**Hand rehabilitation exoskeleton, right arm**

**Who and why**
- People recovering from a stroke who can close the hand but not open it again.
- Worn on the back of the forearm and hand. The wearer grasps; the device helps the fingers and thumb to reopen. Used in clinics, and at home with a carer.

**What it must do**
- Hold the wrist straight; let each finger bend 75° at the knuckle and return.
- Rated pull up to 10 N a finger and 8.5 N at the thumb, set to the patient.
- Finger pull adjustable by at least 60 mm along the hand and 25° each way across it.
- Thumb pull re-aimed during a session without tools.
- A carer frees the hand within 30 s.

**Fit**
- Forearm 60 to 76 mm wide; its back slopes 11° to the back of the hand.
- Hand 84 mm wide; knuckles about 21.5 mm apart.

**Size and mass**
- 550 g at most.
- Set for an average hand, it stores whole in a 450 × 250 × 300 mm tray.

**Abuse loads, no breakage**
- 100 N across the four fingers, 50 N at the thumb.
- 100 N at the palm in a spasm.
- 70 N when leaning on a table; 25 N when a projecting end catches a door frame.

**Environment**
- Indoors, sweat and wipe-down, storage to 40 °C.
- Surfaces that the limb rests on to ISO 10993.

**Business**
- 100 a year.
- Unit cost up to €180; tooling up to €2,000 in total.
- The maker is an orthotics workshop with plastic printers, sewing, an oven, a router, a small mill and lathe. Nearby suppliers offer moulding, casting, sheet metal, turning, powder printing and coating.

**Design reasoning**

**What opens the hand**

The wearer can close the hand, so the closing stroke can store the energy for opening. Motors are the alternative. Five small actuators at about 40 g each, with 150 g of battery and driver, add 350 g to a frame that itself needs about as much. That breaks the 550 g limit. Rubber bands do the work.

The cases that size the frame are a spasm of 100 N at the palm, 70 N of lean on the outrigger, and 100 N through the finger cords.

**Where to put a long band**

On the middle finger, the cord from the back of the finger to its guide measures about 70 mm with the finger straight and 151 mm at 75°. The band must absorb 80 mm without going slack or pulling far too hard, so it has to be long: about 190 mm stretched at half bend. Placed ahead of the fingers, it would make a 400 mm device about 590 mm long, and the tray allows 450.

So each cord runs from the back of its finger to a crossbar, turns there, and returns under the hand to a band hooked at the elbow end. This also relieves the frame. At 100 N the two runs meet at about 83°, giving 2 × 100 × cos 41.5° ≈ 150 N on the crossbar. The backward part cancels about half of the upward part's moment at the post, leaving about 5 N m.

**Crossing the wrist**

A spasm of 100 N at the palm strap acts 114 mm ahead of the front bridge screw: 11.4 N m. The bridge is 6 mm thick and 18 mm wide there, less a 4 mm thread, so its section modulus is 14 × 6² / 6 = 84 mm³ and the stress is 136 MPa. A print in PLA, good for about 45 MPa, would break at this size. Aluminium 6061-T6 yields at 240 MPa or more. One laser-cut strip with one 11° bend and five tapped holes needs no tooling; it is tumbled and anodised.

The forearm support is a printed trough, 170 × 66 mm, with straps 95 mm apart. The hand plate, 92 × 70 × 10 mm, screws to the bridge's other end.

**Aiming the finger pull**

A post under the hand plate tilts ±30° across the hand. Below it a slotted rail slides 77 mm, and the crossbar on its end swivels ±45°.

The tilting and swivelling joints use 24 face teeth, hence 15° steps. A screw at 0.5 N m gives about 0.5 / (0.2 × 0.004) = 625 N. Smooth faces at friction 0.3 and 8 mm mean radius would hold 1.5 N m when new. One cord at 25 N, 60 mm off centre, already asks 1.5 N m, and plastic creeps. Teeth do not depend on that preload.

The slide must be stepless, so it stays a friction clamp. Its two halves are PETG, which creeps less than PLA, and a disc spring keeps an estimated 480 N after settling. One face then holds 0.3 × 480 = 144 N, against about 118 N along the rail at the finger proof load with the fingers half bent. With them straight it is about 150 N, at full reach about 180 N, and the second face must help. Its share passes through the clamp screw and is not yet worked out; if it falls short, the clamp needs more preload.

The rail is 26 × 8 mm with a 4.5 mm slot. At full reach, 70 N acts 93 mm ahead of the jaw: 6,510 N mm / 229 mm³ = 28 MPa.

**Turning the cords**

The crossbar is 160 × 28 × 7 mm, with guides 40 mm apart. Each 1 mm nylon cord turns at 3 mm radius on a fixed brass thimble, turned on a lathe, so that it does not saw into the print. With about 97° of wrap and friction 0.2, some 29% of the band's pull is lost while the hand opens. Rollers would recover part of it, at the price of four small bearings and their pins.

The cord ends on a printed ring with V cleats, which adjusts its length without a knot. A rubber band joins the ring to its hook.

**Reaching over the thumb**

The thumb opens in another direction, so it gets its own arm: links of 63, 72 and 72 mm and a horn at the tip, on four parallel toothed joints. Outstretched, 8.5 N at 228 mm asks 1.9 N m at the root. Spread over 24 teeth at about 10 mm radius, that is 8 N a tooth.

Three joints have wing knobs, for changes during a session. The tip joint is set once, with a hex key. Elastic loops run from the thumb to the horn, the upper link and a knob's wing. The arm stands on a bracket with a screw on each side of its web, 42 mm apart.

**Holding the digits**

A sling of elastic fabric goes round each digit, and its tails are stitched into the slit keel of a printed stiffener. Eyes along the keel set the cord's lever. The middle finger's is about 64 mm when bent 75° and 28 mm when straight.

**Making a hundred a year**

There are 18 kinds of printed piece. Moulds at even €1,500 each would cost €27,000 against a €2,000 budget, so they are filament prints. PLA is used for stiffness and strength. Printing asks that beads run along the main bending stress: the rail lies flat, the post on its back, the jaw on its end. Most highly loaded pieces print solid, while rail and crossbar have thick skins. Most screws clamp solid floors through washers.

The forearm pad is foam, cut and warm-formed; the hand pad is routed from foam sheet. Cuffs and straps are cut and sewn. Bought parts are M4 fasteners, one disc spring, buckles for 25 mm webbing, bands and cord. There is no wiring.

**Assembly and service**

1. Screw the bridge into the support, then add the thumb bracket and band anchor. Each hooks in by a key before its screws go in.
2. Screw on the hand plate. Join post and clamp, and bolt them to the plate's lug.
3. Fit the crossbar to the rail, offer the rail up, and close the jaw.
4. Build the thumb arm from root to tip.
5. Glue on the pads; holes in them let a driver reach the plate and anchor screws.
6. Thread the straps, fit the stitched cuffs, then tie and cleat the cords and hook on the bands.

Bands are changed by hand. The straps are captive in slots and channels, so an open one stays on.

**Check against the brief**

- **Finger movement:** 75° of bend is met: set for an average hand, the cords pay out at most about 81 mm, which stretches the middle band from 90 mm flat to about 220 mm. Full reopening is to be tested. The index cord's lever on a straight finger is only about 16 mm, so a 4 N band gives about 0.04 N m after friction. Drawing the rail in or using an outer eye helps.
- **Rated pull:** to be tested with the synthetic polyisoprene elastics; the estimates take them to be as stiff as natural rubber. The fitted finger bands give an estimated 4 to 7 N; spare bands raise this. After thimble friction, 10 N at an opening finger asks about 14 N of band, which the spares have yet to show. The thumb set is estimated at 3 to 8.5 N.
- **Finger adjustment:** met as travel, 77 mm for the 60 mm asked and ±30° for 25°. The far settings suit longer hands only; on an average hand they do not open the fingers fully. The buyer must still say whether all 60 mm have to serve one hand; if so, the keels' eyes must move further out.
- **Thumb aiming without tools:** met by three knobs. One band must first come off the lower knob, and the tip needs its key.
- **Wrist and spasm:** straight wrist met, as the bridge's 11° bend equals the forearm's slope; the bridge has a factor of about 1.8 on yield at 100 N. The whole load path is to be tested.
- **Other abuse loads:** not met for a sideways lean at full reach; the rest is to be tested. The thumb links have an estimated margin of only 1.2 at 50 N. Leaning on one end of the crossbar comes close to PLA's limit, and so, by estimate, does the hand plate under a 70 N lean at full reach. The weakest sections of all three must be worked out, and thickened where short. At full reach, a push straight from the side is limited to about 43 N: enough for the 25 N knock, not for a full lean. Before release the clamp jaw, whose walls take this push, must be made stronger, and the whole path from crossbar to lug worked out for 70 N from the side. That push acts 110 mm ahead of the jaw's middle, about 153 mm ahead of the two foot screws and 140 mm ahead of the post's joint. This is more than a matter of thicker walls: 70 × 0.11 = 7.7 N m has to pass the jaw, whose floor is 2.4 mm thick at its ends; 70 × 0.153 = 10.7 N m the foot screws, 12 mm apart, and the post where their nut slots weaken it; and 70 × 0.14 = 9.8 N m the joint. The model still has the weaker jaw, and this path is not yet worked out.
- **Release in 30 s:** to be tested; unhook the bands, open three buckles and slip off five cuffs.
- **Fit:** met for the given forearm slope and widths: the padded trough's 46 mm radius takes half-widths of 30 to 38 mm, the palm strap is drawn round an 84 mm hand, and finger cuffs at most 21 mm wide suit knuckles 21.5 mm apart; comfort is to be tested.
- **Tray:** met, about 400 × 195 × 270 mm in 450 × 250 × 300 mm.
- **Mass:** to be tested. The estimate is 370 g, but the solid prints may bring it near 490 g.
- **Environment:** 40 °C storage is to be tested, since clamped PLA creeps faster when warm. It softens near 60 °C, so a hot car can ruin it, and the instructions must warn of that. Sweat and wipe-down are to be tested.
- **ISO 10993:** to be tested on foam, cloth and webbing. Natural rubber would be a problem for users with a latex allergy, so finger bands, thumb loops, their tie and all spares are latex-free synthetic polyisoprene.
- **Cost:** not costed. Printing, one bent strip and standard hardware serve it, but print hours, sewing and parts must be priced against €180 before release.
- **Tooling:** not costed; no piece needs a mould. Any forming and sewing aids count toward the €2,000 and need a price.

design.py (build123d, millimetres) builds the pieces and their assembly, and ends with product, the parts list, where each made piece names the folder of its shop programs. Its other words: bodies: what moves as one, the first standing still; joins: how the copies of a body hold; joints: a tree, each at 0 in the pose drawn; holds_by: the pair that keeps a setting, or hand, or load; couples: gears, screws, belts and cables; springs: their two ends; cables: drawn only; order: each copy with the way it comes from, and how far; show: about six seconds of the product at work; stands: false if it is held, hung or bolted down; mounted: what a wall, door or bench holds; prop: only held or worked on; in_place: wound, tied or threaded where it sits; yearly: how many are made in a year; spec: the ratings, loads, sizes and flows of such a product. Part 1 of 2:

FILE: design.py
"""Passive hand rehabilitation exoskeleton for the right arm, palm up.

x runs from the elbow to the fingers (0 at the wrist), y from the thumb to the little finger, z out of the palm.
"""
from functools import cache
from math import asin, atan2, copysign, cos, hypot, pi, radians, sin, sqrt, tan

from build123d import *


# M4 fasteners: ISO 273 clearance, ISO 4032 nuts, ISO 10642 countersinks, ISO 7089 and ISO 7093 washers
M4, CLEAR, TAP_DRILL, SINK, HEAD_SEAT = 4, 4.5, 3.3, 9, 8.6
NUT_AF, NUT_H, LOCK_NUT_H, LONG_NUT_H, NUT_POCKET, SNUG_POCKET = 7, 3.2, 5, 8, 7.3, 7.1
WASHER_D, WASHER_T, WIDE_WASHER_D, WIDE_WASHER_T = 9, 0.8, 12, 1
DISC_T, DISC_FREE = 0.6, 1  # the rail clamp's disc spring, 12 x 4.2: its thickness and its free height
PITCH = 0.7
LEAD_IN, PLAY, SNUG = 0.5, 0.3, 0.15
ACCESS_D = 6  # a driver's way through the pads

# Face teeth of every turning joint that is set by hand: height at the ring's rim, where they overlap by 1.6
TEETH, TOOTH_H, TOOTH_IN, TOOTH_ROOT, CREST = 24, 2.2, 5, 1, 0.3
TOOTH_STEP = 360 / TEETH
LIFT, UNDO = 1.7, 900

# Webbing, cuff cloth and cord
WEB_W, WEB_T, WEB_SLOT, WEB_GAP = 25, 1.2, (27, 3), 0.1
CLOTH_T, CORD_D = 1, 1

# Forearm support; it follows the taper of the back of the forearm
TAPER, SUPPORT_END = 11, (-18, 0, 91)
SUPPORT_L, SUPPORT_W, SUPPORT_R, SUPPORT_CORNER, SUPPORT_RIM = 170, 66, 54, 10, 10
SPINE_W, SPINE_T, FLANK_RISE, FLOOR_T = 24, 8, 15, 2
VENT_X, VENT_Y, VENT_D, VENT_LEAN, PAD_VENT_D = (-13, -62, -83, -104, -156), 20, 15, 30, 10  # none lies under a strap
WELLS, WELL_W = ((-89, 36), (-156.5, 22)), 16  # middle and length of the wells in the spine
KEY_L, KEY_W, KEY_H = 4, 8, 1.8  # of the thumb bracket and the band anchor
ARM_PAD_T, ARM_PAD_ANGLE, ARM_PAD_X = 8, 80, (-174, -21)  # it stops short of the wrist, and leaves the front vents bare
WRIST_STRAP_X, ELBOW_STRAP_X = -36, -131
BRIDGE_SCREW, BRACKET_SCREWS, ANCHOR_SCREW = -6.5, (-19, -61), -156  # the bracket has one on each side of its web

# Hand plate and pad
PLATE_X, PLATE_W, PLATE_Z, PLATE_T, PLATE_CORNER, PLATE_EDGE = (26, 118), 70, 96, 10, 9, 2
PLATE_HEEL_W, PLATE_SHOULDER = 38, 47
PLATE_SCREWS, PLATE_SINK, PLATE_BOSS, CHANNEL_H = (44, 63), 6, 17, 2
PLATE_DECK, PLATE_RIM, SLOT_BLOCK_Y, SLOT_HOLLOW = 1.4, 1.8, 19.5, (5.5, 8)
PLATE_RIB = ((26, 2), (44, 2.4), (62, 8), (72, 8), (78, 6), (103, 4))  # x and thickness: most where the bridge ends
PLATE_VENT, PLATE_VENT_SIZE = (58, 22), (26, 16)
PALM_STRAP_X, SLOT_Y, SLOT_LEAN = 90, 26, 31
STRAP_EDGE = PALM_STRAP_X + WEB_W / 2
PAD_X, PAD_W, PAD_T, PAD_CORNER, PAD_EDGE = (22, 133), 74, 12, 15, 5
PAD_NOTCH_Y, PAD_NOTCH_W, PAD_NOTCH_R = 27, 28, 3.5
PAD_KNUCKLE = (119, 26)  # the edge falls back near the little finger's knuckle

# Wrist bridge: widest where the wrist bends it most; it yields at 20 N m
BRIDGE_T, BRIDGE_BEND_R, BRIDGE_CORNER = SPINE_T - FLOOR_T, 30, 3
BRIDGE_TAIL, BRIDGE_NOSE, BRIDGE_W = -67, 69, 11
BRIDGE_WIDTHS = ((BRIDGE_TAIL, 10), (-19, 18), (-2, 18), (32, BRIDGE_W))  # along the support's x
BRIDGE_Z = PLATE_Z + CHANNEL_H
BRIDGE_KNEE = (BRIDGE_Z - SUPPORT_END[2]) / sin(radians(TAPER))

# Post (A1)
POST_X, POST_Z, POST_W, POST_T, POST_R, POST_TILT = 99, 72, 26, 14, 11, 15
POST_EDGE, POST_NUT_DEPTH = 2, 7.8
LUG_T, LUG_ROOT_W, LUG_SEAT = 12, 40, 3.8
LUG_COVE = 2.5  # radius of the palm strap's way past the lug
POST_SCREW_Y, POST_SCREW_IN, POST_NUT_Z, POST_SCREW_DEPTH = 6, 4.8, 4, 11.5

# Rail (A2) and crossbar (A3), in the rail's own frame: x = 0 at the crossbar's front, z = 0 at its underside
RAIL_DIP, RAIL_TIP = 6, (205, 0, -53.5)
BAR_L, BAR_W, BAR_T, BAR_X = 160, 28, 7, -12
RAIL_L, RAIL_W, RAIL_T, RAIL_SLOT_END = 132, 26, 8, -122
BAR_GAP = 0.6  # rail and crossbar bear on their teeth alone
RAIL_Z = BAR_T + BAR_GAP
RAIL_TOP = RAIL_Z + RAIL_T
BAR_TEETH_Z = BAR_T + TOOTH_ROOT
PILOT_D, PILOT_H, BAR_NUT_DEPTH, BAR_TEETH_R = 7, 4, 3.5, 10.4
GUIDE_PITCH = 40
GUIDE_Y = [(k - 1.5) * GUIDE_PITCH for k in range(4)]
THIMBLE_D, THIMBLE_L, THIMBLE_ROOT, THIMBLE_BORE, THIMBLE_PLAY = 7.5, 5.4, 5, 3, 0.1
THIMBLE_GROOVE, THIMBLE_SHOULDER, THIMBLE_LEAD = 1, 1.5, 0.2
THIMBLE_AT, KEEPER_H, NOTCH_L, NOTCH_SLOPE = (-5.2, 2.2), 3.5, 9, 32
CORD_BEND = (THIMBLE_ROOT + CORD_D) / 2
CLAMP_X, FOOT_X, FOOT_T = -76, (-126, -59), 6
BLOCK_L, BLOCK_W, BLOCK_H, BLOCK_CORNER, RIB_W, RIB_H = 32, 20, 13, 5, 14, 12
RIB_TOE = (12, 15)  # length and height of the rib's rise under the lug
BLOCK_SEAT, BLOCK_EDGE = 3.4, 2.5
JAW_L, JAW_FLOOR, JAW_WALL, JAW_H, JAW_LIP = 34, 7.4, 2.6, 18.4, 1.2
JAW_RAMP, JAW_EDGE, JAW_WALL_ROOT = (9, 5), 6, 4.5

# Thumb arm (A4 to A7), in the forearm support's frame; angles lean outward from z
ARM_X, ROOT = -44, (-55, -13)
ROOT_LINK_L, LINK_L, HORN_L = 63, 72, 33
ROOT_ANGLE, BENDS = 25, (-30, -37.5, 105)
HUB_R, HUB_T = 14.5, 9
HEAD_DEPTH = 2  # of a pivot bolt's head, which leaves 5 of solid hub under its washer
ROOT_LINK_W, LINK_W, LINK_T, LINK_SLOT, LINK_EDGE = 20, 18, 8, 6, 1.6
TIP_SINK = 2
HORN_W, HORN_TIP, HORN_HOOK, HORN_NUT_DEPTH = 19, 6, 21, 4
HORN_DIMPLE = (18, 7, 1)  # distance from the axis, diameter, depth
KNOB_SPAN, KNOB_D, KNOB_H, KNOB_NECK, WING_TIP, WING_HOOK = 45, 20, 10, (14, 3), 7, 14
KNOB_ANGLES = (23, -62, 60)
BRACKET_T, BRACKET_BELLY, BRACKET_SHOULDER = 10, (-34, -31), -22
BRACKET_GROOVE, BRACKET_GROOVE_W, BRACKET_GROOVE_DEPTH = ((-35, -20), (-20, -17.5)), 5, 1.5
BRACKET_FOOT, BRACKET_TOE = (14, 12), 8  # width and depth at the web and the heel, depth at the toe
BRACKET_GUSSET_T, BRACKET_GUSSET_END = 10, -38  # the web thickens toward the heel

# Band anchor: a cross wall under the support's elbow end with two T hooks, and a foot that reaches over the elbow strap
ANCHOR_FOOT, KEEPER_W, KEEPER_T, KEEPER_END = (13, 6.5), 10, 4, -110
HOOK_D, HOOK_Z, HOOK_W, HOOK_LIP = 7, -24, 5, (2.5, 11)
STEM_Y, STEM_W, SKID_Z = (0, 25), 7, -35.5  # toward the little finger, so that the bands pass the thumb bracket
HOOK_X = HOOK_D / 2 - SUPPORT_L
HOOK_Y = [y + side * (STEM_W + HOOK_W) / 2 for y in STEM_Y for side in (-1, 1)]

# Digits: knuckle, flexion, knuckle to cuff, length
FINGERS = {"index": ((120, -30, 129), 45, 27, 89), "middle": ((124, -8.5, 130), 45, 27, 92),
           "ring": ((117, 13, 129), 42, 27, 87), "little": ((111, 34.5, 143), 36, 16, 56)}
FLEXION = 75
FINGER_R, KNUCKLE_R = 9.5, 10.5
THUMB_ROOT, THUMB_YAW, THUMB_RISE, THUMB_TWIST = (31, -21, 145), -23, 43, -123
THUMB_CUFF_AT, THUMB_L, THUMB_R, THENAR_R, THUMB_TIP_R = 34, 97, 13.5, 19, 11.5

# Cuffs and stiffeners: cuff width, cuff radius, digit axis to prongs, keel length. The little cuff is stitched snug, and grips by its stretch.
FINGER_CUFF, LITTLE_CUFF, THUMB_CUFF = (50, FINGER_R, 19.5, 45), (38, FINGER_R - 0.5, 11.2, 43), (42, THUMB_R, 25, 37)
PRONG_W, PRONG_T, HEEL, SLIT = 3, 5, 7, 2 * CLOTH_T + 0.2
PRONG_CORNER, PRONG_NOSE = 1.5, (4, 2.2)  # how far each prong runs on past the cuff, and how far its tip turns up
KEEL_SIDE = PRONG_W + SLIT / 2
KEEL_GAP, KEEL_ANGLE, KEEL_H, SLIT_DEPTH, TAIL_SHORT = 6, 15, 13.5, 8.2, 6
SEAM_AT, SEAM_W, SEAM_DEPTH, STITCH_D, STITCH_PITCH, STITCH_FIRST = 3.2, 3, 1.2, 2, 5, 6
EYE_D, EYE_AT = 2.5, 10.5
# Eyes along the keel: the further out, the more lever the cord has on a straight finger
FINGER_EYES, LITTLE_EYES, THUMB_EYES = (19, 28, 39), (28, 39), (13, 24, 32)
CUFF_SIZES = {**dict.fromkeys(FINGERS, FINGER_CUFF), "little": LITTLE_CUFF}
EYES = {"index": FINGER_EYES[0], "middle": FINGER_EYES[1], "ring": FINGER_EYES[1], "little": LITTLE_EYES[1]}

PINK, SKY, DENIM, NAVY, GREEN, MINT, LIME = "#f0709a", "#3c7fd6", "#5b82c4", "#1f6fb0", "#1f8f7c", "#8fd694", "#b4d84e"

# Cord rings: distance from the guide, band colour, the band's flat length
RING_D, RING_EYE, RING_T, RING_PITCH, RING_WAIST = 9, 4.5, 2.4, 10, 7
CLEAT_MOUTH, CLEAT_ROOT, CLEAT_CORE = 1.8, 0.5, 2.6
RINGS = {"index": (154, "#2f8fd8", 110), "middle": (177, "#d8dc55", 90), "ring": (165, "#2f9c82", 100), "little": (164, "#2f9c82", 100)}
BAND_W, BAND_T, THUMB_BAND_D = 2, 1.5, 2
CHAIN_AT = 0.42  # where the thumb's blue and pink bands are linked, as a share of their line
NECK_HITCH = 19  # the second blue band lies so far down the upper link

# Side-release buckle for 25 mm webbing: y along the strap, z away from the skin; each bar's y, z and diameter
BUCKLE_W, BUCKLE_T, BUCKLE_SEAM = 32, 10, -10
BUCKLE_RIBS, BUCKLE_RIB = (14, 16.5), (24, 1.2)  # where the socket's grip ribs lie; their length and width
SEWN_BAR, LOCK_BAR, NIP_BAR = (-26, 1, 4), (23, 5.5, 3), (27.8, 3.2, 3)

# The wearer's forearm and palm: x, y from, y to, z from, z to, fullness, rise of the palm's far side
FLESH = [(-262, -20, 20, 95, 134, 2, 0), (-255, -30, 30, 85, 142, 2, 0), (-240, -36, 36, 77, 146, 2, 0),
         (-218, -38, 38, 71, 147, 2, 0), (-195, -38, 38, 68, 145, 2, 0), (-170, -37, 37, 69.5, 141, 2, 0),
         (-145, -36, 36, 74, 143, 2, 0), (-120, -35, 35, 79, 143, 2, 0), (-95, -33, 33, 84, 141, 2.1, 0),
         (-70, -31, 31, 89, 141, 2.1, 0), (-45, -30, 30, 94, 145, 2.2, 0), (-20, -31, 31, 100, 150, 2.2, 0),
         (2, -33, 33, 108, 155, 2.3, 0), (24, -38, 37, 116.5, 158, 2.5, 0), (46, -41, 41, 117.5, 157, 2.6, 0.03),
         (68, -42, 42, 117.5, 155, 2.6, 0.08), (88, -42, 43, 117.5, 156, 2.5, 0.14), (104, -42, 43, 118, 155, 2.5, 0.14),
         (116, -41, 36, 118.5, 150, 2.7, 0.08), (125, -39, 24, 120, 143, 2.6, 0.02), (130, -33, 18, 124, 137, 2.4, 0)]

# Frames
FOREARM = Pos(SUPPORT_END) * Rot(0, -TAPER, 0)
VENTS = [Pos(x, side * VENT_Y, SUPPORT_R - sqrt(SUPPORT_R ** 2 - VENT_Y ** 2)) * Rot(side * VENT_LEAN, 0, 0) for x in VENT_X for side in (1, -1)]
PAD_VENTS = [vent for vent in VENTS if vent.position.X < ARM_PAD_X[1]]
POST = Pos(0, 0, POST_Z) * Rot(POST_TILT, 0, 0)
RAIL = POST * Pos(RAIL_TIP) * Rot(0, RAIL_DIP, 0)
KNUCKLES = {name: Pos(at) * Rot(0, -bend, 0) for name, (at, bend, _, _) in FINGERS.items()}
THUMB = Pos(THUMB_ROOT) * Rot(0, 0, THUMB_YAW) * Rot(0, -THUMB_RISE, 0) * Rot(THUMB_TWIST, 0, 0)
CUFFS = {name: KNUCKLES[name] * Pos(FINGERS[name][2], 0, 0) for name in FINGERS}
THUMB_CUFF_PLACE = THUMB * Pos(THUMB_CUFF_AT, 0, 0)
ARM_ANGLES = [ROOT_ANGLE + sum(BENDS[:k]) for k in range(4)]
SLOT_LEANS = (180, ARM_ANGLES[1] - 90, ARM_ANGLES[1] - 90)  # where the slots of the pivot bolts' washers open
ARM_JOINTS = [ROOT]
for link_length, lean in zip((ROOT_LINK_L, LINK_L, LINK_L), ARM_ANGLES):
    ARM_JOINTS.append((ARM_JOINTS[-1][0] - link_length * sin(radians(lean)), ARM_JOINTS[-1][1] + link_length * cos(radians(lean))))
UP, DOWN = (Align.CENTER, Align.CENTER, Align.MIN), (Align.CENTER, Align.CENTER, Align.MAX)
FLIP = Rot(180, 0, 0)


def point(frame, *xyz):
    return (frame * Pos(*xyz)).position


def way(frame, *xyz):
    return (point(frame, *xyz) - frame.position).normalized()


def on_arm(joint, x, facing, lean=0):
    """A frame on a thumb arm axis, x from its teeth: z faces the fingers (1) or the elbow (-1), and x leans outward."""
    return FOREARM * Plane((ARM_X + x, *ARM_JOINTS[joint]), (0, -sin(radians(lean)), cos(radians(lean))), (facing, 0, 0)).location


# ---------------------------------------------------------------- shared outlines

def runs(wheels):
    """The straight runs of a band round wheels (u, v, r), r > 0 where it turns left: start, end, heading."""
    out = []
    for (u0, v0, r0), (u1, v1, r1) in zip(wheels, wheels[1:]):
        heading = atan2(v1 - v0, u1 - u0) - asin((r1 - r0) / hypot(u1 - u0, v1 - v0))
        s, c = sin(heading), cos(heading)
        out.append(((u0 + r0 * s, v0 - r0 * c), (u1 + r1 * s, v1 - r1 * c), heading))
    return out


def wraps(wheels):
    """The angle through which the band turns on each wheel between its two ends."""
    headings = [run[2] for run in runs(wheels)]
    return [copysign((b - a) * copysign(1, r) % (2 * pi), r) for a, b, (_, _, r) in zip(headings, headings[1:], wheels[1:])]


def ribbon(wheels, thickness):
    """The edge view of cloth whose middle runs round the wheels."""
    with BuildSketch() as view:
        with BuildLine():
            ends = []
            for side in (thickness / 2, -thickness / 2):
                shifted = [(u, v, r + side) for u, v, r in wheels]
                straight = runs(shifted)
                for start, end, _ in straight:
                    Line(start, end)
                for (u, v, r), before, after, turn in zip(shifted[1:], straight, straight[1:], wraps(wheels)):
                    middle = before[2] + turn / 2
                    ThreePointArc(before[1], (u + r * sin(middle), v - r * cos(middle)), after[0])
                ends.append((straight[0][0], straight[-1][1]))
            for a, b in zip(*ends):
                Line(a, b)
        make_face()
    return view.sketch


def drop(r0, r1, length):
    """Two circles, at 0 and at length along x, with their tangents."""
    (a, b, _), = runs([(0, 0, r0), (length, 0, r1)])
    with BuildSketch() as outline:
        with BuildLine():
            Line(a, b)
            ThreePointArc(b, (length + r1, 0), (b[0], -b[1]))
            Line((b[0], -b[1]), (a[0], -a[1]))
            ThreePointArc((a[0], -a[1]), (-r0, 0), a)
        make_face()
    return outline.sketch


def hexagon(across, height):
    """A nut or its pocket, standing on z = 0 with its corners along x."""
    with BuildPart() as prism:
        with BuildSketch():
            RegularPolygon(across / 2, 6, major_radius=False)
        extrude(amount=height)
    return prism.part


def washer_slot(reach, thick=WIDE_WASHER_T, diameter=WIDE_WASHER_D):
    """The room of a washer that bears on z = 0 from below, and slides in from +x."""
    with BuildPart() as slot:
        with BuildSketch():
            with Locations((reach / 2, 0)):
                SlotCenterToCenter(reach, diameter + PLAY)
        extrude(amount=-thick - PLAY)
    return slot.part


def backed_pocket(across, depth, reach):
    """A hexagon pocket from z = 0 up. Its floor is a wide washer, which slides in through a slot from +x."""
    with BuildPart() as pocket:
        with Locations((0, 0, depth + WIDE_WASHER_T)):
            add(washer_slot(reach))
        add(hexagon(across, depth))
    return pocket.part


@cache
def rosette(radius):
    """A ring of face teeth, pitch plane at z = 0, one tooth on x. Their flanks meet on the axis, so two rings mesh all over."""
    rise = TOOTH_H / 2 / radius
    flank = tan(radians(TOOTH_STEP / 2)) / (rise * (1 + 1 / cos(radians(TOOTH_STEP / 2))))
    reach, deep = radius + 1, TOOTH_H + 0.6
    with BuildPart() as tooth:
        with BuildSketch(Plane.YZ.offset(reach)):
            top = reach * rise
            Polygon((-flank * deep, top - deep), (flank * deep, top - deep), (flank * CREST, top - CREST), (-flank * CREST, top - CREST), align=None)
        extrude(amount=reach - TOOTH_IN + 1, dir=(-1, 0, -rise))
    with BuildPart() as ring:
        with PolarLocations(0, TEETH):
            add(tooth.part)
        with Locations((0, 0, -TOOTH_ROOT - CREST)):
            Cylinder(radius, 2 * TOOTH_H, align=UP, mode=Mode.INTERSECT)
        Cylinder(TOOTH_IN, 2 * TOOTH_H, mode=Mode.SUBTRACT)
    return ring.part


@cache
def hub(phase=0):
    """Half a ball with teeth on its flat, z = 0 at their pitch plane."""
    with BuildPart() as half:
        Sphere(HUB_R, rotation=(0, 0, 90))
        with Locations((0, 0, -HUB_T)):
            Box(3 * HUB_R, 3 * HUB_R, HUB_T - TOOTH_ROOT, align=UP, mode=Mode.INTERSECT)
        add(rosette(HUB_R - 0.3), rotation=(0, 0, phase))
    return half.part


# ---------------------------------------------------------------- base

def bridge_plan(front, play=0):
    """The wrist bridge seen square to the support, from its tail as far as front."""
    half = [(x - play * (x == BRIDGE_TAIL), width / 2 + play) for x, width in (*BRIDGE_WIDTHS, (front, BRIDGE_W))]
    with BuildSketch() as plan:
        Polygon(*[(x, -y) for x, y in half], *half[::-1], align=None)
        fillet(plan.vertices().group_by(Axis.X)[0], BRIDGE_CORNER)
    return plan.sketch


def key(x, play=0):
    """The tongue by which a foot is located in the support's floor; its root lies at x. It leans 45 degrees toward the wrist, and so hooks over the floor."""
    half, high = KEY_L / 2 + play, FLOOR_T if play else KEY_H
    with BuildPart() as tongue:
        with BuildSketch(Plane.XZ):
            with Locations((x, -SPINE_T)):
                Polygon((-half, 0), (half, 0), (half + high, high), (high - half, high), align=None)
        extrude(amount=KEY_W / 2 + play, both=True)
        if not play:
            chamfer(tongue.edges().filter_by(Axis.X).group_by(Axis.Z)[-1], PLAY)
    return tongue.part


BRACKET_KEY, ANCHOR_KEY = ARM_X - BRACKET_T, KEEPER_END - KEY_L / 2 - KEY_H


def make_forearm_support():
    half = [(SPINE_W / 2, -SPINE_T), (SUPPORT_W / 2, FLANK_RISE - SPINE_T), (SUPPORT_W / 2, SUPPORT_RIM)]
    with BuildPart() as support:
        with BuildSketch(Plane.YZ):
            Polygon(*half, *[(-y, z) for y, z in half[::-1]], align=None)
            with Locations((0, SUPPORT_R)):
                Circle(SUPPORT_R, mode=Mode.SUBTRACT)
        extrude(amount=-SUPPORT_L)
        with BuildSketch(Plane.XY.offset(-SPINE_T)):
            with Locations((-SUPPORT_L / 2, 0)):
                RectangleRounded(SUPPORT_L, SUPPORT_W, SUPPORT_CORNER)
        extrude(amount=SPINE_T + SUPPORT_RIM, mode=Mode.INTERSECT)
        # vents in both flanks; under each strap the trough is whole from rim to rim
        with Locations(*VENTS):
            Cylinder(VENT_D / 2, 3 * SPINE_T, mode=Mode.SUBTRACT)
        # the wrist bridge's bed and two wells; their floor prints solid, and every screw clamps it there
        with BuildSketch(Plane.XY.offset(FLOOR_T - SPINE_T)):
            add(bridge_plan(BRIDGE_KNEE, SNUG))
            for x, length in WELLS:
                with Locations((x, 0)):
                    RectangleRounded(length, WELL_W, BRIDGE_CORNER)
        extrude(amount=SPINE_T, mode=Mode.SUBTRACT)
        with Locations(*[(x, 0, 0) for x in (*BRACKET_SCREWS, BRIDGE_SCREW, ANCHOR_SCREW)]):
            Hole(CLEAR / 2)
        add([key(x, SNUG) for x in (BRACKET_KEY, ANCHOR_KEY)], mode=Mode.SUBTRACT)
    return support.part


def make_forearm_pad():
    with BuildPart() as pad:
        with BuildSketch(Plane.YZ.offset(ARM_PAD_X[0])):
            with Locations((0, SUPPORT_R)):
                Circle(SUPPORT_R)
                Circle(SUPPORT_R - ARM_PAD_T, mode=Mode.SUBTRACT)
            half = 2 * SUPPORT_R * tan(radians(ARM_PAD_ANGLE / 2))
            Polygon((0, SUPPORT_R), (-half, -SUPPORT_R), (half, -SUPPORT_R), align=None, mode=Mode.INTERSECT)
        extrude(amount=ARM_PAD_X[1] - ARM_PAD_X[0])
        with Locations((ANCHOR_SCREW, 0, 0)):
            Hole(ACCESS_D / 2)
        # it is open over the support's vents
        with Locations(*PAD_VENTS):
            Cylinder(PAD_VENT_D / 2, 3 * ARM_PAD_T, mode=Mode.SUBTRACT)
    return pad.part


def bridge_path():
    """The bridge's middle surface in side view: its tail, the bend and its nose."""
    tail, knee = point(FOREARM, BRIDGE_TAIL, 0, -BRIDGE_T / 2), point(FOREARM, BRIDGE_KNEE, 0, 0)
    outer = BRIDGE_BEND_R + BRIDGE_T
    return [(tail.X, tail.Z, 0), (knee.X + outer * tan(radians(TAPER / 2)), BRIDGE_Z - outer, BRIDGE_T / 2 - outer), (BRIDGE_NOSE, BRIDGE_Z - BRIDGE_T / 2, 0)]


def make_wrist_bridge():
    with BuildPart() as bridge:
        with BuildSketch(Plane.XZ):
            add(ribbon(bridge_path(), BRIDGE_T))
        extrude(amount=SPINE_W / 2, both=True)
        with BuildSketch(Plane(FOREARM)):
            add(bridge_plan(2 * BRIDGE_NOSE))
        extrude(amount=BRIDGE_NOSE, both=True, mode=Mode.INTERSECT)
        fillet(bridge.edges().filter_by(Axis.Z).group_by(Axis.X)[-1], BRIDGE_CORNER)
        # five tapped holes, M4
        with Locations(*[FOREARM * Pos(x, 0, 0) for x in (*BRACKET_SCREWS, BRIDGE_SCREW)], *[Pos(x, 0, BRIDGE_Z) for x in PLATE_SCREWS]):
            Hole(M4 / 2)
    return bridge.part


def lug():
    """The lug of the post joint. It grows wider and thicker toward the plate, and the palm strap passes its root in a round cove."""
    back, face, root = POST_X + TOOTH_ROOT, POST_X + LUG_T, PLATE_X[1] - PLATE_EDGE
    with BuildPart() as body:
        with BuildSketch(Plane.YZ.offset(back)):
            (side, _, _), = runs([(0, POST_Z, POST_R), (LUG_ROOT_W / 2, PLATE_Z, 0)])
            Polygon(side, (LUG_ROOT_W / 2, PLATE_Z), (-LUG_ROOT_W / 2, PLATE_Z), (-side[0], side[1]), align=None)
            with Locations((0, POST_Z)):
                Circle(POST_R)
        extrude(amount=root - back)
        with BuildSketch(Plane.XZ):
            with BuildLine():
                (neck, cove, _), = runs([(back, POST_Z + POST_R, 0), (STRAP_EDGE, PLATE_Z - LUG_COVE, LUG_COVE)])
                Polyline((STRAP_EDGE, PLATE_Z), (root, PLATE_Z), (face, POST_Z + WASHER_D / 2 + LEAD_IN), (face, POST_Z - LUG_T), (back, POST_Z - LUG_T), neck, cove)
                RadiusArc(cove, (STRAP_EDGE, PLATE_Z), -LUG_COVE)
            make_face()
        extrude(amount=LUG_ROOT_W, both=True, mode=Mode.INTERSECT)
    return body.part


def make_hand_plate():
    rear, front = PLATE_X
    top = PLATE_Z + PLATE_T
    with BuildPart() as plate:
        with BuildSketch(Plane.XY.offset(PLATE_Z)) as plan:
            Polygon((rear, -PLATE_HEEL_W / 2), (PLATE_SHOULDER, -PLATE_W / 2), (front, -PLATE_W / 2), (front, PLATE_W / 2),
                    (PLATE_SHOULDER, PLATE_W / 2), (rear, PLATE_HEEL_W / 2), align=None)
            fillet(plan.vertices(), PLATE_CORNER)
        extrude(amount=PLATE_T)
        fillet(plate.edges().group_by(Axis.Z)[0], PLATE_EDGE)
        # pockets leave the rim, two ribs, the screws' bosses, and blocks at the strap slots and the lug
        with BuildSketch(Plane.XY.offset(PLATE_Z)):
            add(plan.sketch_local)
            offset(amount=-PLATE_RIM)
            for side in (1, -1):
                rib = [(x, side * (BRIDGE_W / 2 + SNUG + thick)) for x, thick in ((PLATE_RIB[-1][0], 0), *PLATE_RIB[::-1], (rear, 0))]
                Polygon(*rib[::side], align=None, mode=Mode.SUBTRACT)
            with Locations(*[(x, 0) for x in PLATE_SCREWS]):
                Circle(PLATE_BOSS / 2, mode=Mode.SUBTRACT)
            with Locations((PALM_STRAP_X, -PLATE_W / 2), (PALM_STRAP_X, PLATE_W / 2)):
                Rectangle(WEB_SLOT[0] + 2 * PLATE_RIM, PLATE_W - 2 * SLOT_BLOCK_Y, mode=Mode.SUBTRACT)
            with Locations((STRAP_EDGE, 0)):
                Rectangle(front - STRAP_EDGE, 2 * SLOT_BLOCK_Y + PLATE_RIM, align=(Align.MIN, Align.CENTER), mode=Mode.SUBTRACT)
        extrude(amount=PLATE_T - PLATE_DECK, mode=Mode.SUBTRACT)
        with BuildSketch(Plane.XY.offset(top)):
            with Locations(*[(PLATE_VENT[0], side * PLATE_VENT[1]) for side in (1, -1)]):
                RectangleRounded(*PLATE_VENT_SIZE, PLATE_CORNER - PLATE_RIM)
        extrude(amount=-PLATE_DECK, mode=Mode.SUBTRACT)
        add(lug())
        with Locations(Plane((POST_X, 0, POST_Z), (0, 0, 1), (-1, 0, 0))):
            add(rosette(POST_R - 0.3))
        with Locations(Plane((POST_X + LUG_T, 0, POST_Z), z_dir=(1, 0, 0))):
            CounterBoreHole(CLEAR / 2, WASHER_D / 2 + SNUG, LUG_SEAT, LUG_T + 1)
        # slots for 25 mm webbing
        with Locations(*[Pos(PALM_STRAP_X, side * SLOT_Y, PLATE_Z + PLATE_T / 2) * Rot(-side * SLOT_LEAN, 0, 0) for side in (1, -1)]):
            Box(*WEB_SLOT, 2 * PLATE_T, mode=Mode.SUBTRACT)
        with Locations(*[(PALM_STRAP_X, side * (SLOT_Y - 2), PLATE_Z) for side in (1, -1)]):
            Box(*WEB_SLOT, WEB_SLOT[1], mode=Mode.SUBTRACT)
        # the blocks are hollow between slot and rim
        with BuildSketch(Plane.YZ.offset(PALM_STRAP_X)):
            rim = PLATE_W / 2 - PLATE_RIM
            Polygon((rim - SLOT_HOLLOW[0], PLATE_Z), (rim, PLATE_Z), (rim, PLATE_Z + SLOT_HOLLOW[1]), align=None)
            mirror(about=Plane.YZ)
        extrude(amount=WEB_SLOT[0] / 2, both=True, mode=Mode.SUBTRACT)
        # channel of the wrist bridge
        with BuildSketch(Plane.XY.offset(PLATE_Z)):
            RectangleRounded(2 * (BRIDGE_NOSE + PLAY), BRIDGE_W + 2 * SNUG, BRIDGE_CORNER)
        extrude(amount=CHANNEL_H, mode=Mode.SUBTRACT)
        # each screw's washer bears on a floor that prints solid
        with Locations(*[(x, 0, top) for x in PLATE_SCREWS]):
            CounterBoreHole(CLEAR / 2, WIDE_WASHER_D / 2 + PLAY, PLATE_SINK)
    return plate.part


def hand_pad_corners():
    rear, front = PAD_X
    half, notch = PAD_W / 2, (PALM_STRAP_X - PAD_NOTCH_W / 2, PALM_STRAP_X + PAD_NOTCH_W / 2)
    return [(rear, -half, PAD_CORNER), (notch[0], -half, 6), (notch[0], -PAD_NOTCH_Y, PAD_NOTCH_R), (notch[1], -PAD_NOTCH_Y, PAD_NOTCH_R),
               (notch[1], -half, 6), (front, -half, PAD_CORNER), (front, PAD_KNUCKLE[1] - 8, PAD_CORNER), (*PAD_KNUCKLE, PAD_NOTCH_R), (PAD_KNUCKLE[0], half, 6),
               (notch[1], half, 6), (notch[1], PAD_NOTCH_Y, PAD_NOTCH_R), (notch[0], PAD_NOTCH_Y, PAD_NOTCH_R), (notch[0], half, 6), (rear, half, PAD_CORNER)]


def make_hand_pad():
    with BuildPart() as pad:
        with BuildSketch() as plan:
            Polygon(*[corner[:2] for corner in hand_pad_corners()], align=None)
            for x, y, radius in hand_pad_corners():
                fillet(plan.vertices().sort_by_distance((x, y, 0))[0], radius)
        extrude(amount=PAD_T)
        fillet(pad.edges().group_by(Axis.Z)[-1], PAD_EDGE)
        with Locations(*[(x, 0, 0) for x in PLATE_SCREWS]):
            Hole(ACCESS_D / 2)
    return pad.part


# ---------------------------------------------------------------- finger outrigger

SOLE = RAIL_TOP + FOOT_T
CLAMP_SEAT = RAIL_TOP + BLOCK_H - BLOCK_SEAT - DISC_T - WIDE_WASHER_T
POST_IN_RAIL = RAIL.inverse() * POST
POST_SCREW_X = point(POST_IN_RAIL, POST_X - POST_T + POST_SCREW_IN, 0, -15).X


def make_post():
    rail = POST_IN_RAIL.inverse()
    with BuildPart() as post:
        with BuildSketch(Plane.YZ.offset(POST_X - POST_T)):
            Circle(POST_R)
            (_, side, _), = runs([(POST_W / 2, -POST_R, 0), (0, 0, POST_R)])
            half = [(POST_W / 2, -3 * POST_R), (POST_W / 2, -POST_R), side]
            Polygon(*half, *[(-y, z) for y, z in half[::-1]], align=None)
        extrude(amount=POST_T - TOOTH_ROOT)
        chamfer(post.edges().group_by(Axis.X)[0], POST_EDGE)
        split(bisect_by=Plane(rail * Pos(0, 0, SOLE)), keep=Keep.TOP)
        with Locations(Plane((POST_X, 0, 0), (0, 0, 1), (1, 0, 0))):
            add(rosette(POST_R - 0.3), rotation=(0, 0, TOOTH_STEP / 2))
        with Locations(Plane((POST_X - POST_T, 0, 0), (0, 0, 1), (1, 0, 0))):
            add(backed_pocket(NUT_POCKET, POST_NUT_DEPTH, POST_R), mode=Mode.SUBTRACT)
            Cylinder(CLEAR / 2, POST_T + 1, align=UP, mode=Mode.SUBTRACT)
        # two screws from the slide clamp, into lock nuts that slide in from the back, each on its washer
        with Locations(*[rail * Pos(POST_SCREW_X, y, SOLE) for y in (-POST_SCREW_Y, POST_SCREW_Y)]):
            Cylinder(CLEAR / 2, POST_SCREW_DEPTH, align=UP, mode=Mode.SUBTRACT)
        with BuildSketch(Plane(rail * Pos(POST_SCREW_X, 0, SOLE + POST_NUT_Z))):
            flat, corner = NUT_POCKET / 2, NUT_POCKET / sqrt(3)
            with Locations((0, -POST_SCREW_Y), (0, POST_SCREW_Y)):
                Polygon((-POST_T, -flat), (corner / 2, -flat), (corner, corner / 2 - flat), (corner, flat - corner / 2), (corner / 2, flat), (-POST_T, flat), align=None)
        extrude(amount=WASHER_T + LOCK_NUT_H + PLAY, mode=Mode.SUBTRACT)
        with Locations(*[rail * Pos(POST_SCREW_X, y, SOLE + POST_NUT_Z) * Rot(0, 180, 0) for y in (-POST_SCREW_Y, POST_SCREW_Y)]):
            add(washer_slot(POST_T, WASHER_T, WASHER_D), mode=Mode.SUBTRACT)
    return post.part


def make_slide_clamp():
    rear, front = FOOT_X
    with BuildPart() as clamp:
        with BuildSketch(Plane.XY.offset(RAIL_TOP)):
            with Locations(((rear + front) / 2, 0)):
                RectangleRounded(front - rear, RAIL_W, 2)
        extrude(amount=FOOT_T)
        with BuildSketch(Plane.XY.offset(RAIL_TOP)) as block:
            with Locations((CLAMP_X, 0)):
                Rectangle(BLOCK_L, BLOCK_W)
            chamfer(block.vertices(), BLOCK_CORNER)
        extrude(amount=BLOCK_H)
        fillet(clamp.edges().group_by(Axis.Z)[-1], BLOCK_EDGE)
        # a rib backs the post; under the lug it rises, so that it bears well above the post's washer slots
        with BuildSketch(Plane.XZ):
            face, (toe_l, toe_h) = point(POST_IN_RAIL, POST_X - TOOTH_ROOT, 0, 0), RIB_TOE
            foot, top = [face.X + (face.Z - z) * tan(radians(RAIL_DIP)) for z in (SOLE, RAIL_TOP + toe_h)]
            Polygon((foot, SOLE), (CLAMP_X, SOLE), (CLAMP_X, RAIL_TOP + RIB_H), (top + toe_l, RAIL_TOP + RIB_H), (top, RAIL_TOP + toe_h), align=None)
        extrude(amount=RIB_W / 2, both=True)
        with Locations((CLAMP_X, 0, RAIL_TOP + BLOCK_H)):
            CounterBoreHole(CLEAR / 2, HEAD_SEAT / 2, BLOCK_SEAT)
        # the screw's head bears on a disc spring and a wide washer, which go in from the far side
        with Locations(Pos(CLAMP_X, 0, CLAMP_SEAT) * FLIP * Rot(0, 0, -90)):
            add(washer_slot(BLOCK_W, WIDE_WASHER_T + DISC_FREE), mode=Mode.SUBTRACT)
        with Locations(*[Pos(POST_SCREW_X, y, RAIL_TOP + PLAY) * FLIP for y in (-POST_SCREW_Y, POST_SCREW_Y)]):
            CounterSinkHole(CLEAR / 2, SINK / 2, FOOT_T, 90)
            Cylinder(SINK / 2, PLAY, align=UP, mode=Mode.SUBTRACT)
    return clamp.part


def make_clamp_jaw():
    # its walls reach past the rail to the clamp's foot, and keep the two in line
    inside = RAIL_W + 2 * PLAY
    with BuildPart() as jaw:
        # the walls thicken toward the floor, where a side push on the crossbar bends them
        with BuildSketch(Plane.YZ):
            root = inside / 2 + JAW_WALL_ROOT
            half = [(root - JAW_EDGE, 0), (root, JAW_EDGE), (inside / 2 + JAW_WALL, JAW_H)]
            Polygon(*half, *[(-y, z) for y, z in half[::-1]], align=None)
        extrude(amount=JAW_L / 2, both=True)
        # the cords pass below it; a ring that swings up slides off its ramps
        with BuildSketch(Plane.XZ):
            Polygon((JAW_L / 2 - JAW_RAMP[0], 0), (JAW_L / 2, 0), (JAW_L / 2, JAW_RAMP[1]), align=None)
            mirror(about=Plane.YZ)
        extrude(amount=JAW_L, both=True, mode=Mode.SUBTRACT)
        with Locations((0, 0, JAW_FLOOR)):
            Box(JAW_L, inside, JAW_H, align=UP, mode=Mode.SUBTRACT)
        fillet(jaw.edges().filter_by(Axis.X).group_by(Axis.Z)[-1], JAW_LIP)
        # the nut bears on a wide washer, which goes in from the far side
        add(backed_pocket(NUT_POCKET, NUT_H, inside), rotation=(0, 0, 90), mode=Mode.SUBTRACT)
        Hole(CLEAR / 2)
    return jaw.part


def make_rail():
    with BuildPart() as rail:
        Box(RAIL_L, RAIL_W, RAIL_T, align=(Align.MAX, Align.CENTER, Align.MIN))
        chamfer(rail.edges(), LEAD_IN)
        # teeth of the swivel, and the seat of the crossbar's pilot
        with Locations(Pos(BAR_X, 0, BAR_TEETH_Z - RAIL_Z) * FLIP):
            Cylinder(BAR_TEETH_R + PLAY, 2 * TOOTH_ROOT, mode=Mode.SUBTRACT)
            add(rosette(BAR_TEETH_R), rotation=(0, 0, TOOTH_STEP / 2))
            Cylinder((PILOT_D + PLAY) / 2, PILOT_H - TOOTH_ROOT + PLAY, align=DOWN, mode=Mode.SUBTRACT)
        with BuildSketch():
            with Locations(((RAIL_SLOT_END + BAR_X) / 2, 0)):
                SlotCenterToCenter(BAR_X - RAIL_SLOT_END, CLEAR)
        extrude(amount=RAIL_T, both=True, mode=Mode.SUBTRACT)
    return rail.part


def make_crossbar():
    seat = THIMBLE_D + THIMBLE_PLAY
    with BuildPart() as bar:
        Box(BAR_W, BAR_L, BAR_T, align=(Align.MAX, Align.CENTER, Align.MIN))
        chamfer(bar.edges(), LEAD_IN)
        # teeth and pilot of the swivel; its nut bears on a wide washer, which goes in from the back, under a roof that prints solid
        with Locations((BAR_X, 0, BAR_TEETH_Z)):
            add(rosette(BAR_TEETH_R))
        with Locations((BAR_X, 0, 0)):
            Cylinder(PILOT_D / 2, BAR_T + PILOT_H, align=UP)
            chamfer(bar.edges().group_by(Axis.Z)[-1], PLAY)
            add(backed_pocket(NUT_POCKET, BAR_NUT_DEPTH, BAR_W), rotation=(0, 0, 180), mode=Mode.SUBTRACT)
            Hole(CLEAR / 2)
        # a thimble's seat behind the front edge for each cord, open from below; the lip in front of it keeps a slack cord in
        with BuildSketch(*[Plane.XZ.offset(y) for y in GUIDE_Y]):
            with Locations(THIMBLE_AT):
                Circle(seat / 2)
                Rectangle(seat, BAR_T, align=(Align.CENTER, Align.MAX))
            Polygon((-NOTCH_L, BAR_T), ((BAR_T - KEEPER_H) / tan(radians(NOTCH_SLOPE)) - NOTCH_L, KEEPER_H), (0, KEEPER_H), (0, BAR_T), align=None)
        extrude(amount=(THIMBLE_L + THIMBLE_PLAY) / 2, both=True, mode=Mode.SUBTRACT)
    return bar.part


def make_guide_thimble():
    # the cord turns in its groove at three diameters' radius, touches no print, and leaves below the crossbar
    with BuildPart() as thimble:
        with BuildSketch(Plane.XZ) as section:
            with Locations((THIMBLE_BORE / 2, 0)):
                Rectangle((THIMBLE_D - THIMBLE_BORE) / 2, THIMBLE_L, align=(Align.MIN, Align.CENTER))
            chamfer(section.vertices().group_by(Axis.X)[-1], THIMBLE_LEAD)
            with Locations((THIMBLE_ROOT / 2 + THIMBLE_GROOVE, 0)):
                Circle(THIMBLE_GROOVE, mode=Mode.SUBTRACT)
            fillet(section.vertices().filter_by(lambda v: 0.1 < abs(v.Y) < THIMBLE_GROOVE), THIMBLE_SHOULDER)
        revolve(axis=Axis.Z)
    return thimble.part


def make_cord_ring():
    # It is the cord's adjuster: the cord comes through the front eye, and its spare length is wound round the waist, where it jams in two V cleats.
    with BuildPart() as ring:
        with BuildSketch():
            with Locations((0, 0), (-RING_PITCH, 0)):
                Circle(RING_D / 2)
            with Locations((-RING_PITCH / 2, 0)):
                Rectangle(RING_PITCH, RING_WAIST)
            with Locations((0, 0), (-RING_PITCH, 0)):
                Circle(RING_EYE / 2, mode=Mode.SUBTRACT)
        extrude(amount=RING_T / 2, both=True)
        chamfer(ring.edges().group_by(Axis.Z)[0] + ring.edges().group_by(Axis.Z)[-1], 0.4)
        with BuildSketch(Plane((-RING_PITCH / 2, 0, 0))):
            Polygon((-CLEAT_ROOT / 2, CLEAT_CORE / 2), (CLEAT_ROOT / 2, CLEAT_CORE / 2), (CLEAT_MOUTH / 2, RING_D / 2), (-CLEAT_MOUTH / 2, RING_D / 2), align=None)
            mirror(about=Plane.XZ)
        extrude(amount=RING_T, both=True, mode=Mode.SUBTRACT)
    return ring.part


def strap_relief(x, width):
    """The way of a strap between the support and a foot that is screwed under it."""
    half, deep = WEB_SLOT[0] / 2, WEB_T + 0.4
    with BuildPart() as relief:
        with BuildSketch(Plane.XZ):
            Polygon((x - half - deep, -SPINE_T), (x - half, -SPINE_T - deep), (x + half, -SPINE_T - deep), (x + half + deep, -SPINE_T), align=None)
        extrude(amount=width, both=True)
    return relief.part


def make_band_anchor():
    # its hooks lie so far back that no setting of the rail lets a band go slack
    width, thick = ANCHOR_FOOT
    back, under, outer = -SUPPORT_L, -SPINE_T - thick, STEM_Y[1] + STEM_W / 2
    flank = FLANK_RISE * (2 * STEM_Y[1] - SPINE_W) / (SUPPORT_W - SPINE_W) - SPINE_T
    land = ELBOW_STRAP_X - WEB_SLOT[0] / 2
    with BuildPart() as anchor:
        # The wall bears on the support's spine and on its flank. Each stem ends in a skid, so a resting arm loads no hook.
        with BuildSketch(Plane.YZ.offset(back)):
            Polygon((0, under), (outer, under), (outer, flank), (STEM_Y[1], flank), (SPINE_W / 2, -SPINE_T), (0, -SPINE_T), align=None)
            with Locations(*[(y, (SKID_Z - SPINE_T) / 2) for y in STEM_Y]):
                SlotOverall(-SKID_Z - SPINE_T, STEM_W, rotation=90)
            with Locations(*[(y + side * (STEM_W / 2 + HOOK_W + HOOK_LIP[0] / 2), HOOK_Z) for y in STEM_Y for side in (-1, 1)]):
                RectangleRounded(*HOOK_LIP, 1.2)
        extrude(amount=HOOK_D)
        with BuildSketch(*[Plane.XZ.offset(-y) for y in STEM_Y]):
            with Locations((HOOK_X, HOOK_Z)):
                RegularPolygon(HOOK_D / 2, 8, major_radius=False, rotation=22.5)
        extrude(amount=STEM_W / 2 + HOOK_W, both=True)
        # The foot runs on as the elbow strap's keeper: the screw shuts its channel at one end, and the hooked key at the other.
        with BuildSketch(Plane.XY.offset(-SPINE_T)):
            brace = STEM_Y[1] - STEM_W / 2
            Polygon((back, -width / 2), (ANCHOR_SCREW, -width / 2), (land, -KEEPER_W / 2), (KEEPER_END, -KEEPER_W / 2), (KEEPER_END, KEEPER_W / 2),
                    (land, KEEPER_W / 2), (back + HOOK_D, brace), (back, brace), align=None)
        extrude(amount=-thick)
        with BuildSketch(Plane.XZ):
            Polygon((land, under), (KEEPER_END, under), (KEEPER_END, -SPINE_T - KEEPER_T), align=None)
        extrude(amount=width, both=True, mode=Mode.SUBTRACT)
        add(strap_relief(ELBOW_STRAP_X, width), mode=Mode.SUBTRACT)
        add(key(ANCHOR_KEY))
        with Locations((ANCHOR_SCREW, 0, -SPINE_T)):
            Hole(CLEAR / 2)
    return anchor.part

# ---------------------------------------------------------------- thumb arm

def make_thumb_bracket():
    width, thick = BRACKET_FOOT
    back, shoulder, seat = ARM_X - BRACKET_T, (BRACKET_SHOULDER, -SPINE_T), WIDE_WASHER_D / 2
    toe, heel = BRACKET_SCREWS[0] + seat, BRACKET_SCREWS[1] - seat
    with BuildPart() as bracket:
        with BuildSketch(Plane.YZ.offset(back)) as web:
            (low, _, _), = runs([(*ROOT, HUB_R), (*BRACKET_BELLY, 0)])
            (_, high, _), = runs([(*shoulder, 0), (*ROOT, HUB_R)])
            Polygon(low, BRACKET_BELLY, (-width / 2, -SPINE_T - thick), (0, -SPINE_T - thick), (0, -SPINE_T), shoulder, high, align=None)
            fillet(web.vertices().sort_by_distance((*BRACKET_BELLY, 0))[0], 8)
            with Locations(ROOT):
                Circle(HUB_R)
        extrude(amount=BRACKET_T - TOOTH_ROOT)
        # a shallow groove runs along the web's face, and ends short of its root
        with BuildSketch(Plane.YZ.offset(ARM_X - TOOTH_ROOT)):
            a, b = map(Vector, BRACKET_GROOVE)
            SlotCenterPoint((a + b) / 2, b, BRACKET_GROOVE_W)
        extrude(amount=-BRACKET_GROOVE_DEPTH, mode=Mode.SUBTRACT)
        # the foot is screwed down on both sides of the web, and a gusset carries the web's twist into its heel
        with BuildSketch(Plane.XZ):
            Polygon((heel, -SPINE_T), (heel, -SPINE_T - thick), (ARM_X, -SPINE_T - thick), (toe - 2 * seat, -SPINE_T - BRACKET_TOE),
                    (toe, -SPINE_T - BRACKET_TOE), (toe, -SPINE_T), align=None)
        extrude(amount=width / 2, both=True)
        with BuildSketch(Plane.XY.offset(-SPINE_T)):
            Polygon((back - BRACKET_GUSSET_T, -width / 2), (back, BRACKET_GUSSET_END), (back, -width / 2), align=None)
        extrude(amount=-thick)
        add(strap_relief(WRIST_STRAP_X, -BRACKET_SHOULDER), mode=Mode.SUBTRACT)
        add(key(BRACKET_KEY))
        with Locations(FOREARM.inverse() * on_arm(0, 0, 1, ROOT_ANGLE)):
            add(rosette(HUB_R - 0.3), rotation=(0, 0, TOOTH_STEP / 2))
            Hole(CLEAR / 2, BRACKET_T)
        # the bolt's head bears on a washer, which goes in from below
        with Locations(FOREARM.inverse() * on_arm(0, -BRACKET_T, 1, SLOT_LEANS[0])):
            add(backed_pocket(SNUG_POCKET, BRACKET_T - HUB_T + HEAD_DEPTH, HUB_R), mode=Mode.SUBTRACT)
        with Locations(*[(x, 0, -SPINE_T) for x in BRACKET_SCREWS]):
            Hole(CLEAR / 2)
    return bracket.part


def link(length, width, phase):
    """A slotted link along x with a hub at each end; the teeth's pitch plane is z = 0."""
    with BuildPart() as body:
        with BuildSketch(Plane.XY.offset(-HUB_T)):
            with Locations((length / 2, 0)):
                Rectangle(length, width)
                SlotOverall(length - 2 * HUB_R - 2, LINK_SLOT, mode=Mode.SUBTRACT)
        extrude(amount=LINK_T)
        along = body.edges().filter_by(lambda e: 1 < e.center().X < length - 1).group_by(Axis.Z)
        chamfer(along[0], LINK_EDGE * 0.75)
        fillet(body.edges().filter_by(lambda e: 1 < e.center().X < length - 1).group_by(Axis.Z)[-1], LINK_EDGE)
        add(hub())
        with Locations((length, 0, 0)):
            add(hub(phase))
        with Locations((0, 0, -HUB_T), (length, 0, -HUB_T)):
            Hole(CLEAR / 2)
    return body.part


def make_root_link():
    return link(ROOT_LINK_L, ROOT_LINK_W, TOOTH_STEP / 2)


def make_lower_link():
    with BuildPart() as lower:
        add(link(LINK_L, LINK_W, 0))
        # each bolt's head bears on a washer, which goes in from the arm's side
        with Locations((0, 0, -HUB_T), (LINK_L, 0, -HUB_T)):
            add(backed_pocket(SNUG_POCKET, HEAD_DEPTH, HUB_R), rotation=(0, 0, SLOT_LEANS[1] - ARM_ANGLES[1]), mode=Mode.SUBTRACT)
    return lower.part


def make_upper_link():
    with BuildPart() as upper:
        add(link(LINK_L, LINK_W, 0))
        with Locations(Pos(LINK_L, 0, TIP_SINK - HUB_T) * FLIP):
            CounterSinkHole(CLEAR / 2, SINK / 2, counter_sink_angle=90)
            Cylinder(SINK / 2, TIP_SINK, align=UP, mode=Mode.SUBTRACT)
    return upper.part


def make_tip_horn():
    with BuildPart() as horn:
        with BuildSketch(Plane.XY.offset(-HUB_T)) as plan:
            Polygon((0, -HORN_W / 2), (HUB_R - 3, -HORN_W / 2), (HORN_HOOK + 3, -HORN_TIP / 2), (HORN_L, -HORN_TIP / 2), (HORN_L, HORN_TIP / 2),
                    (HORN_HOOK + 3, HORN_TIP / 2), (HUB_R - 3, HORN_W / 2), (0, HORN_W / 2), align=None)
            fillet(plan.vertices().group_by(Axis.X)[-1], 2)
        extrude(amount=LINK_T)
        chamfer(horn.edges().group_by(Axis.Z)[0] + horn.edges().group_by(Axis.Z)[-1], 1)
        at, across, deep = HORN_DIMPLE
        ball = (across ** 2 / 4 + deep ** 2) / (2 * deep)
        with Locations((at, 0, LINK_T - HUB_T - deep + ball)):
            Sphere(ball, rotation=(90, 0, 0), mode=Mode.SUBTRACT)
        add(hub(TOOTH_STEP / 2))
        # the nut bears on a wide washer, which goes in opposite the horn
        with Locations((0, 0, -HUB_T)):
            Hole(CLEAR / 2)
            add(backed_pocket(NUT_POCKET, HORN_NUT_DEPTH, HUB_R), rotation=(0, 0, 180), mode=Mode.SUBTRACT)
    return horn.part


def make_wing_knob():
    neck_d, neck_h = KNOB_NECK
    with BuildPart() as knob:
        with BuildSketch(Plane.XY.offset(neck_h)) as plan:
            with PolarLocations(0, 2):
                add(drop(KNOB_D / 2 - 3, WING_TIP / 2, (KNOB_SPAN - WING_TIP) / 2))
            Circle(KNOB_D / 2)
            fillet(plan.vertices().filter_by(lambda v: 1 < abs(v.Y) and 4 < abs(v.X) < KNOB_D / 2), 10)
        extrude(amount=KNOB_H - neck_h)
        chamfer(knob.edges().group_by(Axis.Z)[-1], 1)
        fillet(knob.edges().group_by(Axis.Z)[0], 1.5)
        Cylinder(neck_d / 2, neck_h, align=UP)
        # the long nut goes right through and bears on the washer itself: the knob only turns it
        add(hexagon(SNUG_POCKET, KNOB_H), mode=Mode.SUBTRACT)
        with Locations((0, 0, LONG_NUT_H)):
            Cylinder(HEAD_SEAT / 2, KNOB_H, align=UP, mode=Mode.SUBTRACT)
    return knob.part


# ---------------------------------------------------------------- cuffs: x along the digit from the cuff's edge, nail side toward -z

def on_keel(cuff, along, deep):
    """A point of the keel's side view, measured from the root of its inner edge."""
    a = radians(KEEL_ANGLE)
    return (along * cos(a) - deep * sin(a), -(cuff[2] + PRONG_T + KEEL_GAP + along * sin(a) + deep * cos(a)))


def stitches(cuff):
    """Where the stitch holes lie along the keel."""
    return range(STITCH_FIRST, cuff[0] - TAIL_SHORT - 1, STITCH_PITCH)


def stiffener(cuff, eyes):
    width, _, stand, keel_l = cuff
    back = on_keel(cuff, (KEEL_H * sin(radians(KEEL_ANGLE)) - HEEL) / cos(radians(KEEL_ANGLE)), KEEL_H)
    seam, (nose, rise) = stitches(cuff), PRONG_NOSE
    with BuildPart() as body:
        with BuildSketch(Plane.XZ) as side:
            Polygon((-HEEL, -stand), back, on_keel(cuff, keel_l, KEEL_H), on_keel(cuff, keel_l, 0), on_keel(cuff, 0, 0),
                    (0, -stand - PRONG_T), (width, -stand - PRONG_T), (width + nose, rise - stand - PRONG_T), (width + nose, rise - stand), (width, -stand), align=None)
            fillet(side.vertices().filter_by(lambda v: v.X > -1), PRONG_CORNER)
        extrude(amount=KEEL_SIDE, both=True)
        chamfer([edge for face in body.faces().filter_by(Plane.XZ) for edge in face.outer_wire().edges()], 0.6)
        with BuildSketch(Plane.XZ):
            Polygon((-LEAD_IN, 0), (-LEAD_IN, on_keel(cuff, 1.5, SLIT_DEPTH)[1]), on_keel(cuff, keel_l + 10, SLIT_DEPTH), (keel_l + 15, 0), align=None)
        extrude(amount=SLIT / 2, both=True, mode=Mode.SUBTRACT)
        # the cuff is saddle-stitched through both cheeks, and the thread lies sunk in a groove
        with BuildSketch(*[Plane.XZ.offset(side * KEEL_SIDE) for side in (1, -1)]):
            SlotCenterPoint(on_keel(cuff, (seam[0] + seam[-1]) / 2, SEAM_AT), on_keel(cuff, seam[-1], SEAM_AT), SEAM_W)
        extrude(amount=SEAM_DEPTH, both=True, mode=Mode.SUBTRACT)
        with BuildSketch(Plane.XZ):
            with Locations(*[on_keel(cuff, along, SEAM_AT) for along in seam]):
                Circle(STITCH_D / 2)
            with Locations(*[on_keel(cuff, along, EYE_AT) for along in eyes]):
                Circle(EYE_D / 2)
        extrude(amount=KEEL_SIDE, both=True, mode=Mode.SUBTRACT)
    return body.part


def make_finger_stiffener():
    return stiffener(FINGER_CUFF, FINGER_EYES)


def make_little_stiffener():
    return stiffener(LITTLE_CUFF, LITTLE_EYES)


def make_thumb_stiffener():
    return stiffener(THUMB_CUFF, THUMB_EYES)


def cuff_tail(cuff):
    """Side view of the tail that runs from the prongs into the keel: its root and its two corners."""
    return -cuff[2] - PRONG_T, (0, on_keel(cuff, 1.5, SLIT_DEPTH - SNUG)[1]), on_keel(cuff, cuff[0] - TAIL_SHORT + 1, SLIT_DEPTH - SNUG)


def cuff_path(cuff):
    _, radius, stand, _ = cuff
    y, bend, end = (SLIT - CLOTH_T) / 2, 2 * CLOTH_T, cuff_tail(cuff)[2][1]
    return [(y, end, 0), (y + bend, -stand - 0.3, -bend), (0, 0, radius + CLOTH_T / 2), (-y - bend, -stand - 0.3, -bend), (-y, end, 0)]


def sling(cuff):
    root, near, far = cuff_tail(cuff)
    with BuildPart() as cloth:
        with BuildSketch(Plane.YZ):
            add(ribbon(cuff_path(cuff), CLOTH_T))
        extrude(amount=cuff[0], dir=(1, 0, 0))
        with BuildSketch(Plane.XZ):
            Polygon((0, 20), near, far, (cuff[0], root), (cuff[0], 20), align=None)
        extrude(amount=20, both=True, mode=Mode.INTERSECT)
    return cloth.part


def make_finger_cuff():
    return sling(FINGER_CUFF)


def make_little_cuff():
    return sling(LITTLE_CUFF)


def make_thumb_cuff():
    return sling(THUMB_CUFF)


# ---------------------------------------------------------------- straps

def spine_wheels():
    """Where a strap turns round the forearm support, from its thumb side to its far side."""
    half = [(SPINE_W / 2 - 0.9, 3 - SPINE_T, 3), (SUPPORT_W / 2 - 4, 11, 6)]
    return [(-y, z, r) for y, z, r in half[::-1]] + half


# Buckle (y, z, tilt), and the curves (y, z, inner radius) that the strap takes round limb and plate
STRAPS = {"palm": ((0, 159, 10), [(-27, 134, 16.5), (-20.5, PLATE_Z + 3, 3), (20.5, PLATE_Z + 3, 3), (26, 140, 19.5)]),
          "wrist": ((-11, 60.5, 24), [(-21, 32, 18), *spine_wheels(), (7, 36, 27)]),
          "elbow": ((-22, 73, 38), [(-20, 44, 23), *spine_wheels(), (2, 44, 38)])}
# How far the stitched end and the free end run on past their last curve; the free end lets each strap out by 60 or more
STRAP_ENDS = {"palm": (2, 50), "wrist": (15, 45), "elbow": (18, 38)}


def buckle_place(strap):
    y, z, tilt = STRAPS[strap][0]
    return Pos(0, y, z) * Rot(tilt, 0, 0)


def strap_path(strap):
    """One end is stitched back inside, round the plug's bar. The other goes round the socket's lock bar and under its nip bar, and hangs outside."""
    wheels = [(y, z, r + WEB_T / 2) for y, z, r in STRAPS[strap][1]]
    sewn, lock, nip = [(*tuple(point(buckle_place(strap), 0, y, z))[1:], turn * (d + WEB_T) / 2) for (y, z, d), turn in ((SEWN_BAR, 1), (LOCK_BAR, -1), (NIP_BAR, 1))]
    (y0, z0, r0), (y1, z1, r1), heading, (back, free) = wheels[0], wheels[-1], runs(wheels)[0][2], STRAP_ENDS[strap]
    r0, r1 = r0 - WEB_T - WEB_GAP, r1 + WEB_T + WEB_GAP
    stitched = (y0 + r0 * sin(heading) + back * cos(heading), z0 - r0 * cos(heading) + back * sin(heading), 0)
    return [stitched, (y0, z0, -r0), sewn, *wheels, lock, nip, (y1, z1, -r1), (y1 + r1 + 2 * WEB_T, z1 - free, 0)]


def strap(name):
    with BuildPart() as webbing:
        with BuildSketch(Plane.YZ):
            add(ribbon(strap_path(name), WEB_T))
        extrude(amount=WEB_W / 2, both=True)
    return webbing.part


def make_palm_strap():
    return strap("palm")


def make_wrist_strap():
    return strap("wrist")


def make_elbow_strap():
    return strap("elbow")


# ---------------------------------------------------------------- bought parts

def buckle_end(root, *bars):
    """The cheeks and the bars that take the webbing, from y = root outward."""
    y, z, _ = bars[-1]
    inner = bars[0][0] - copysign(bars[0][2] / 2 + 2.5, y)
    with BuildPart() as end:
        with BuildSketch(Plane.YZ) as side:
            corners = [(root, 0), (y + copysign(3, y), z - 3), (y + copysign(3.5, y), z + 4), (root, BUCKLE_T)]
            Polygon(*(corners if y > 0 else corners[::-1]), align=None)
            fillet(side.vertices().filter_by(lambda v: abs(v.X) > abs(y)), 2.5)
        extrude(amount=BUCKLE_W / 2, both=True)
        chamfer([e for e in end.edges() if abs(abs(e.center().X) - BUCKLE_W / 2) < 1e-6 and abs(e.center().Y - root) > 1], 1)
        with Locations((0, inner + copysign(10, y), 0)):
            Box(WEB_W + 1, 20, 3 * BUCKLE_T, mode=Mode.SUBTRACT)
        for y, z, diameter in bars:
            with Locations((0, y, z)):
                Cylinder(diameter / 2, WEB_W + 2, rotation=(0, 90, 0))
    return end.part
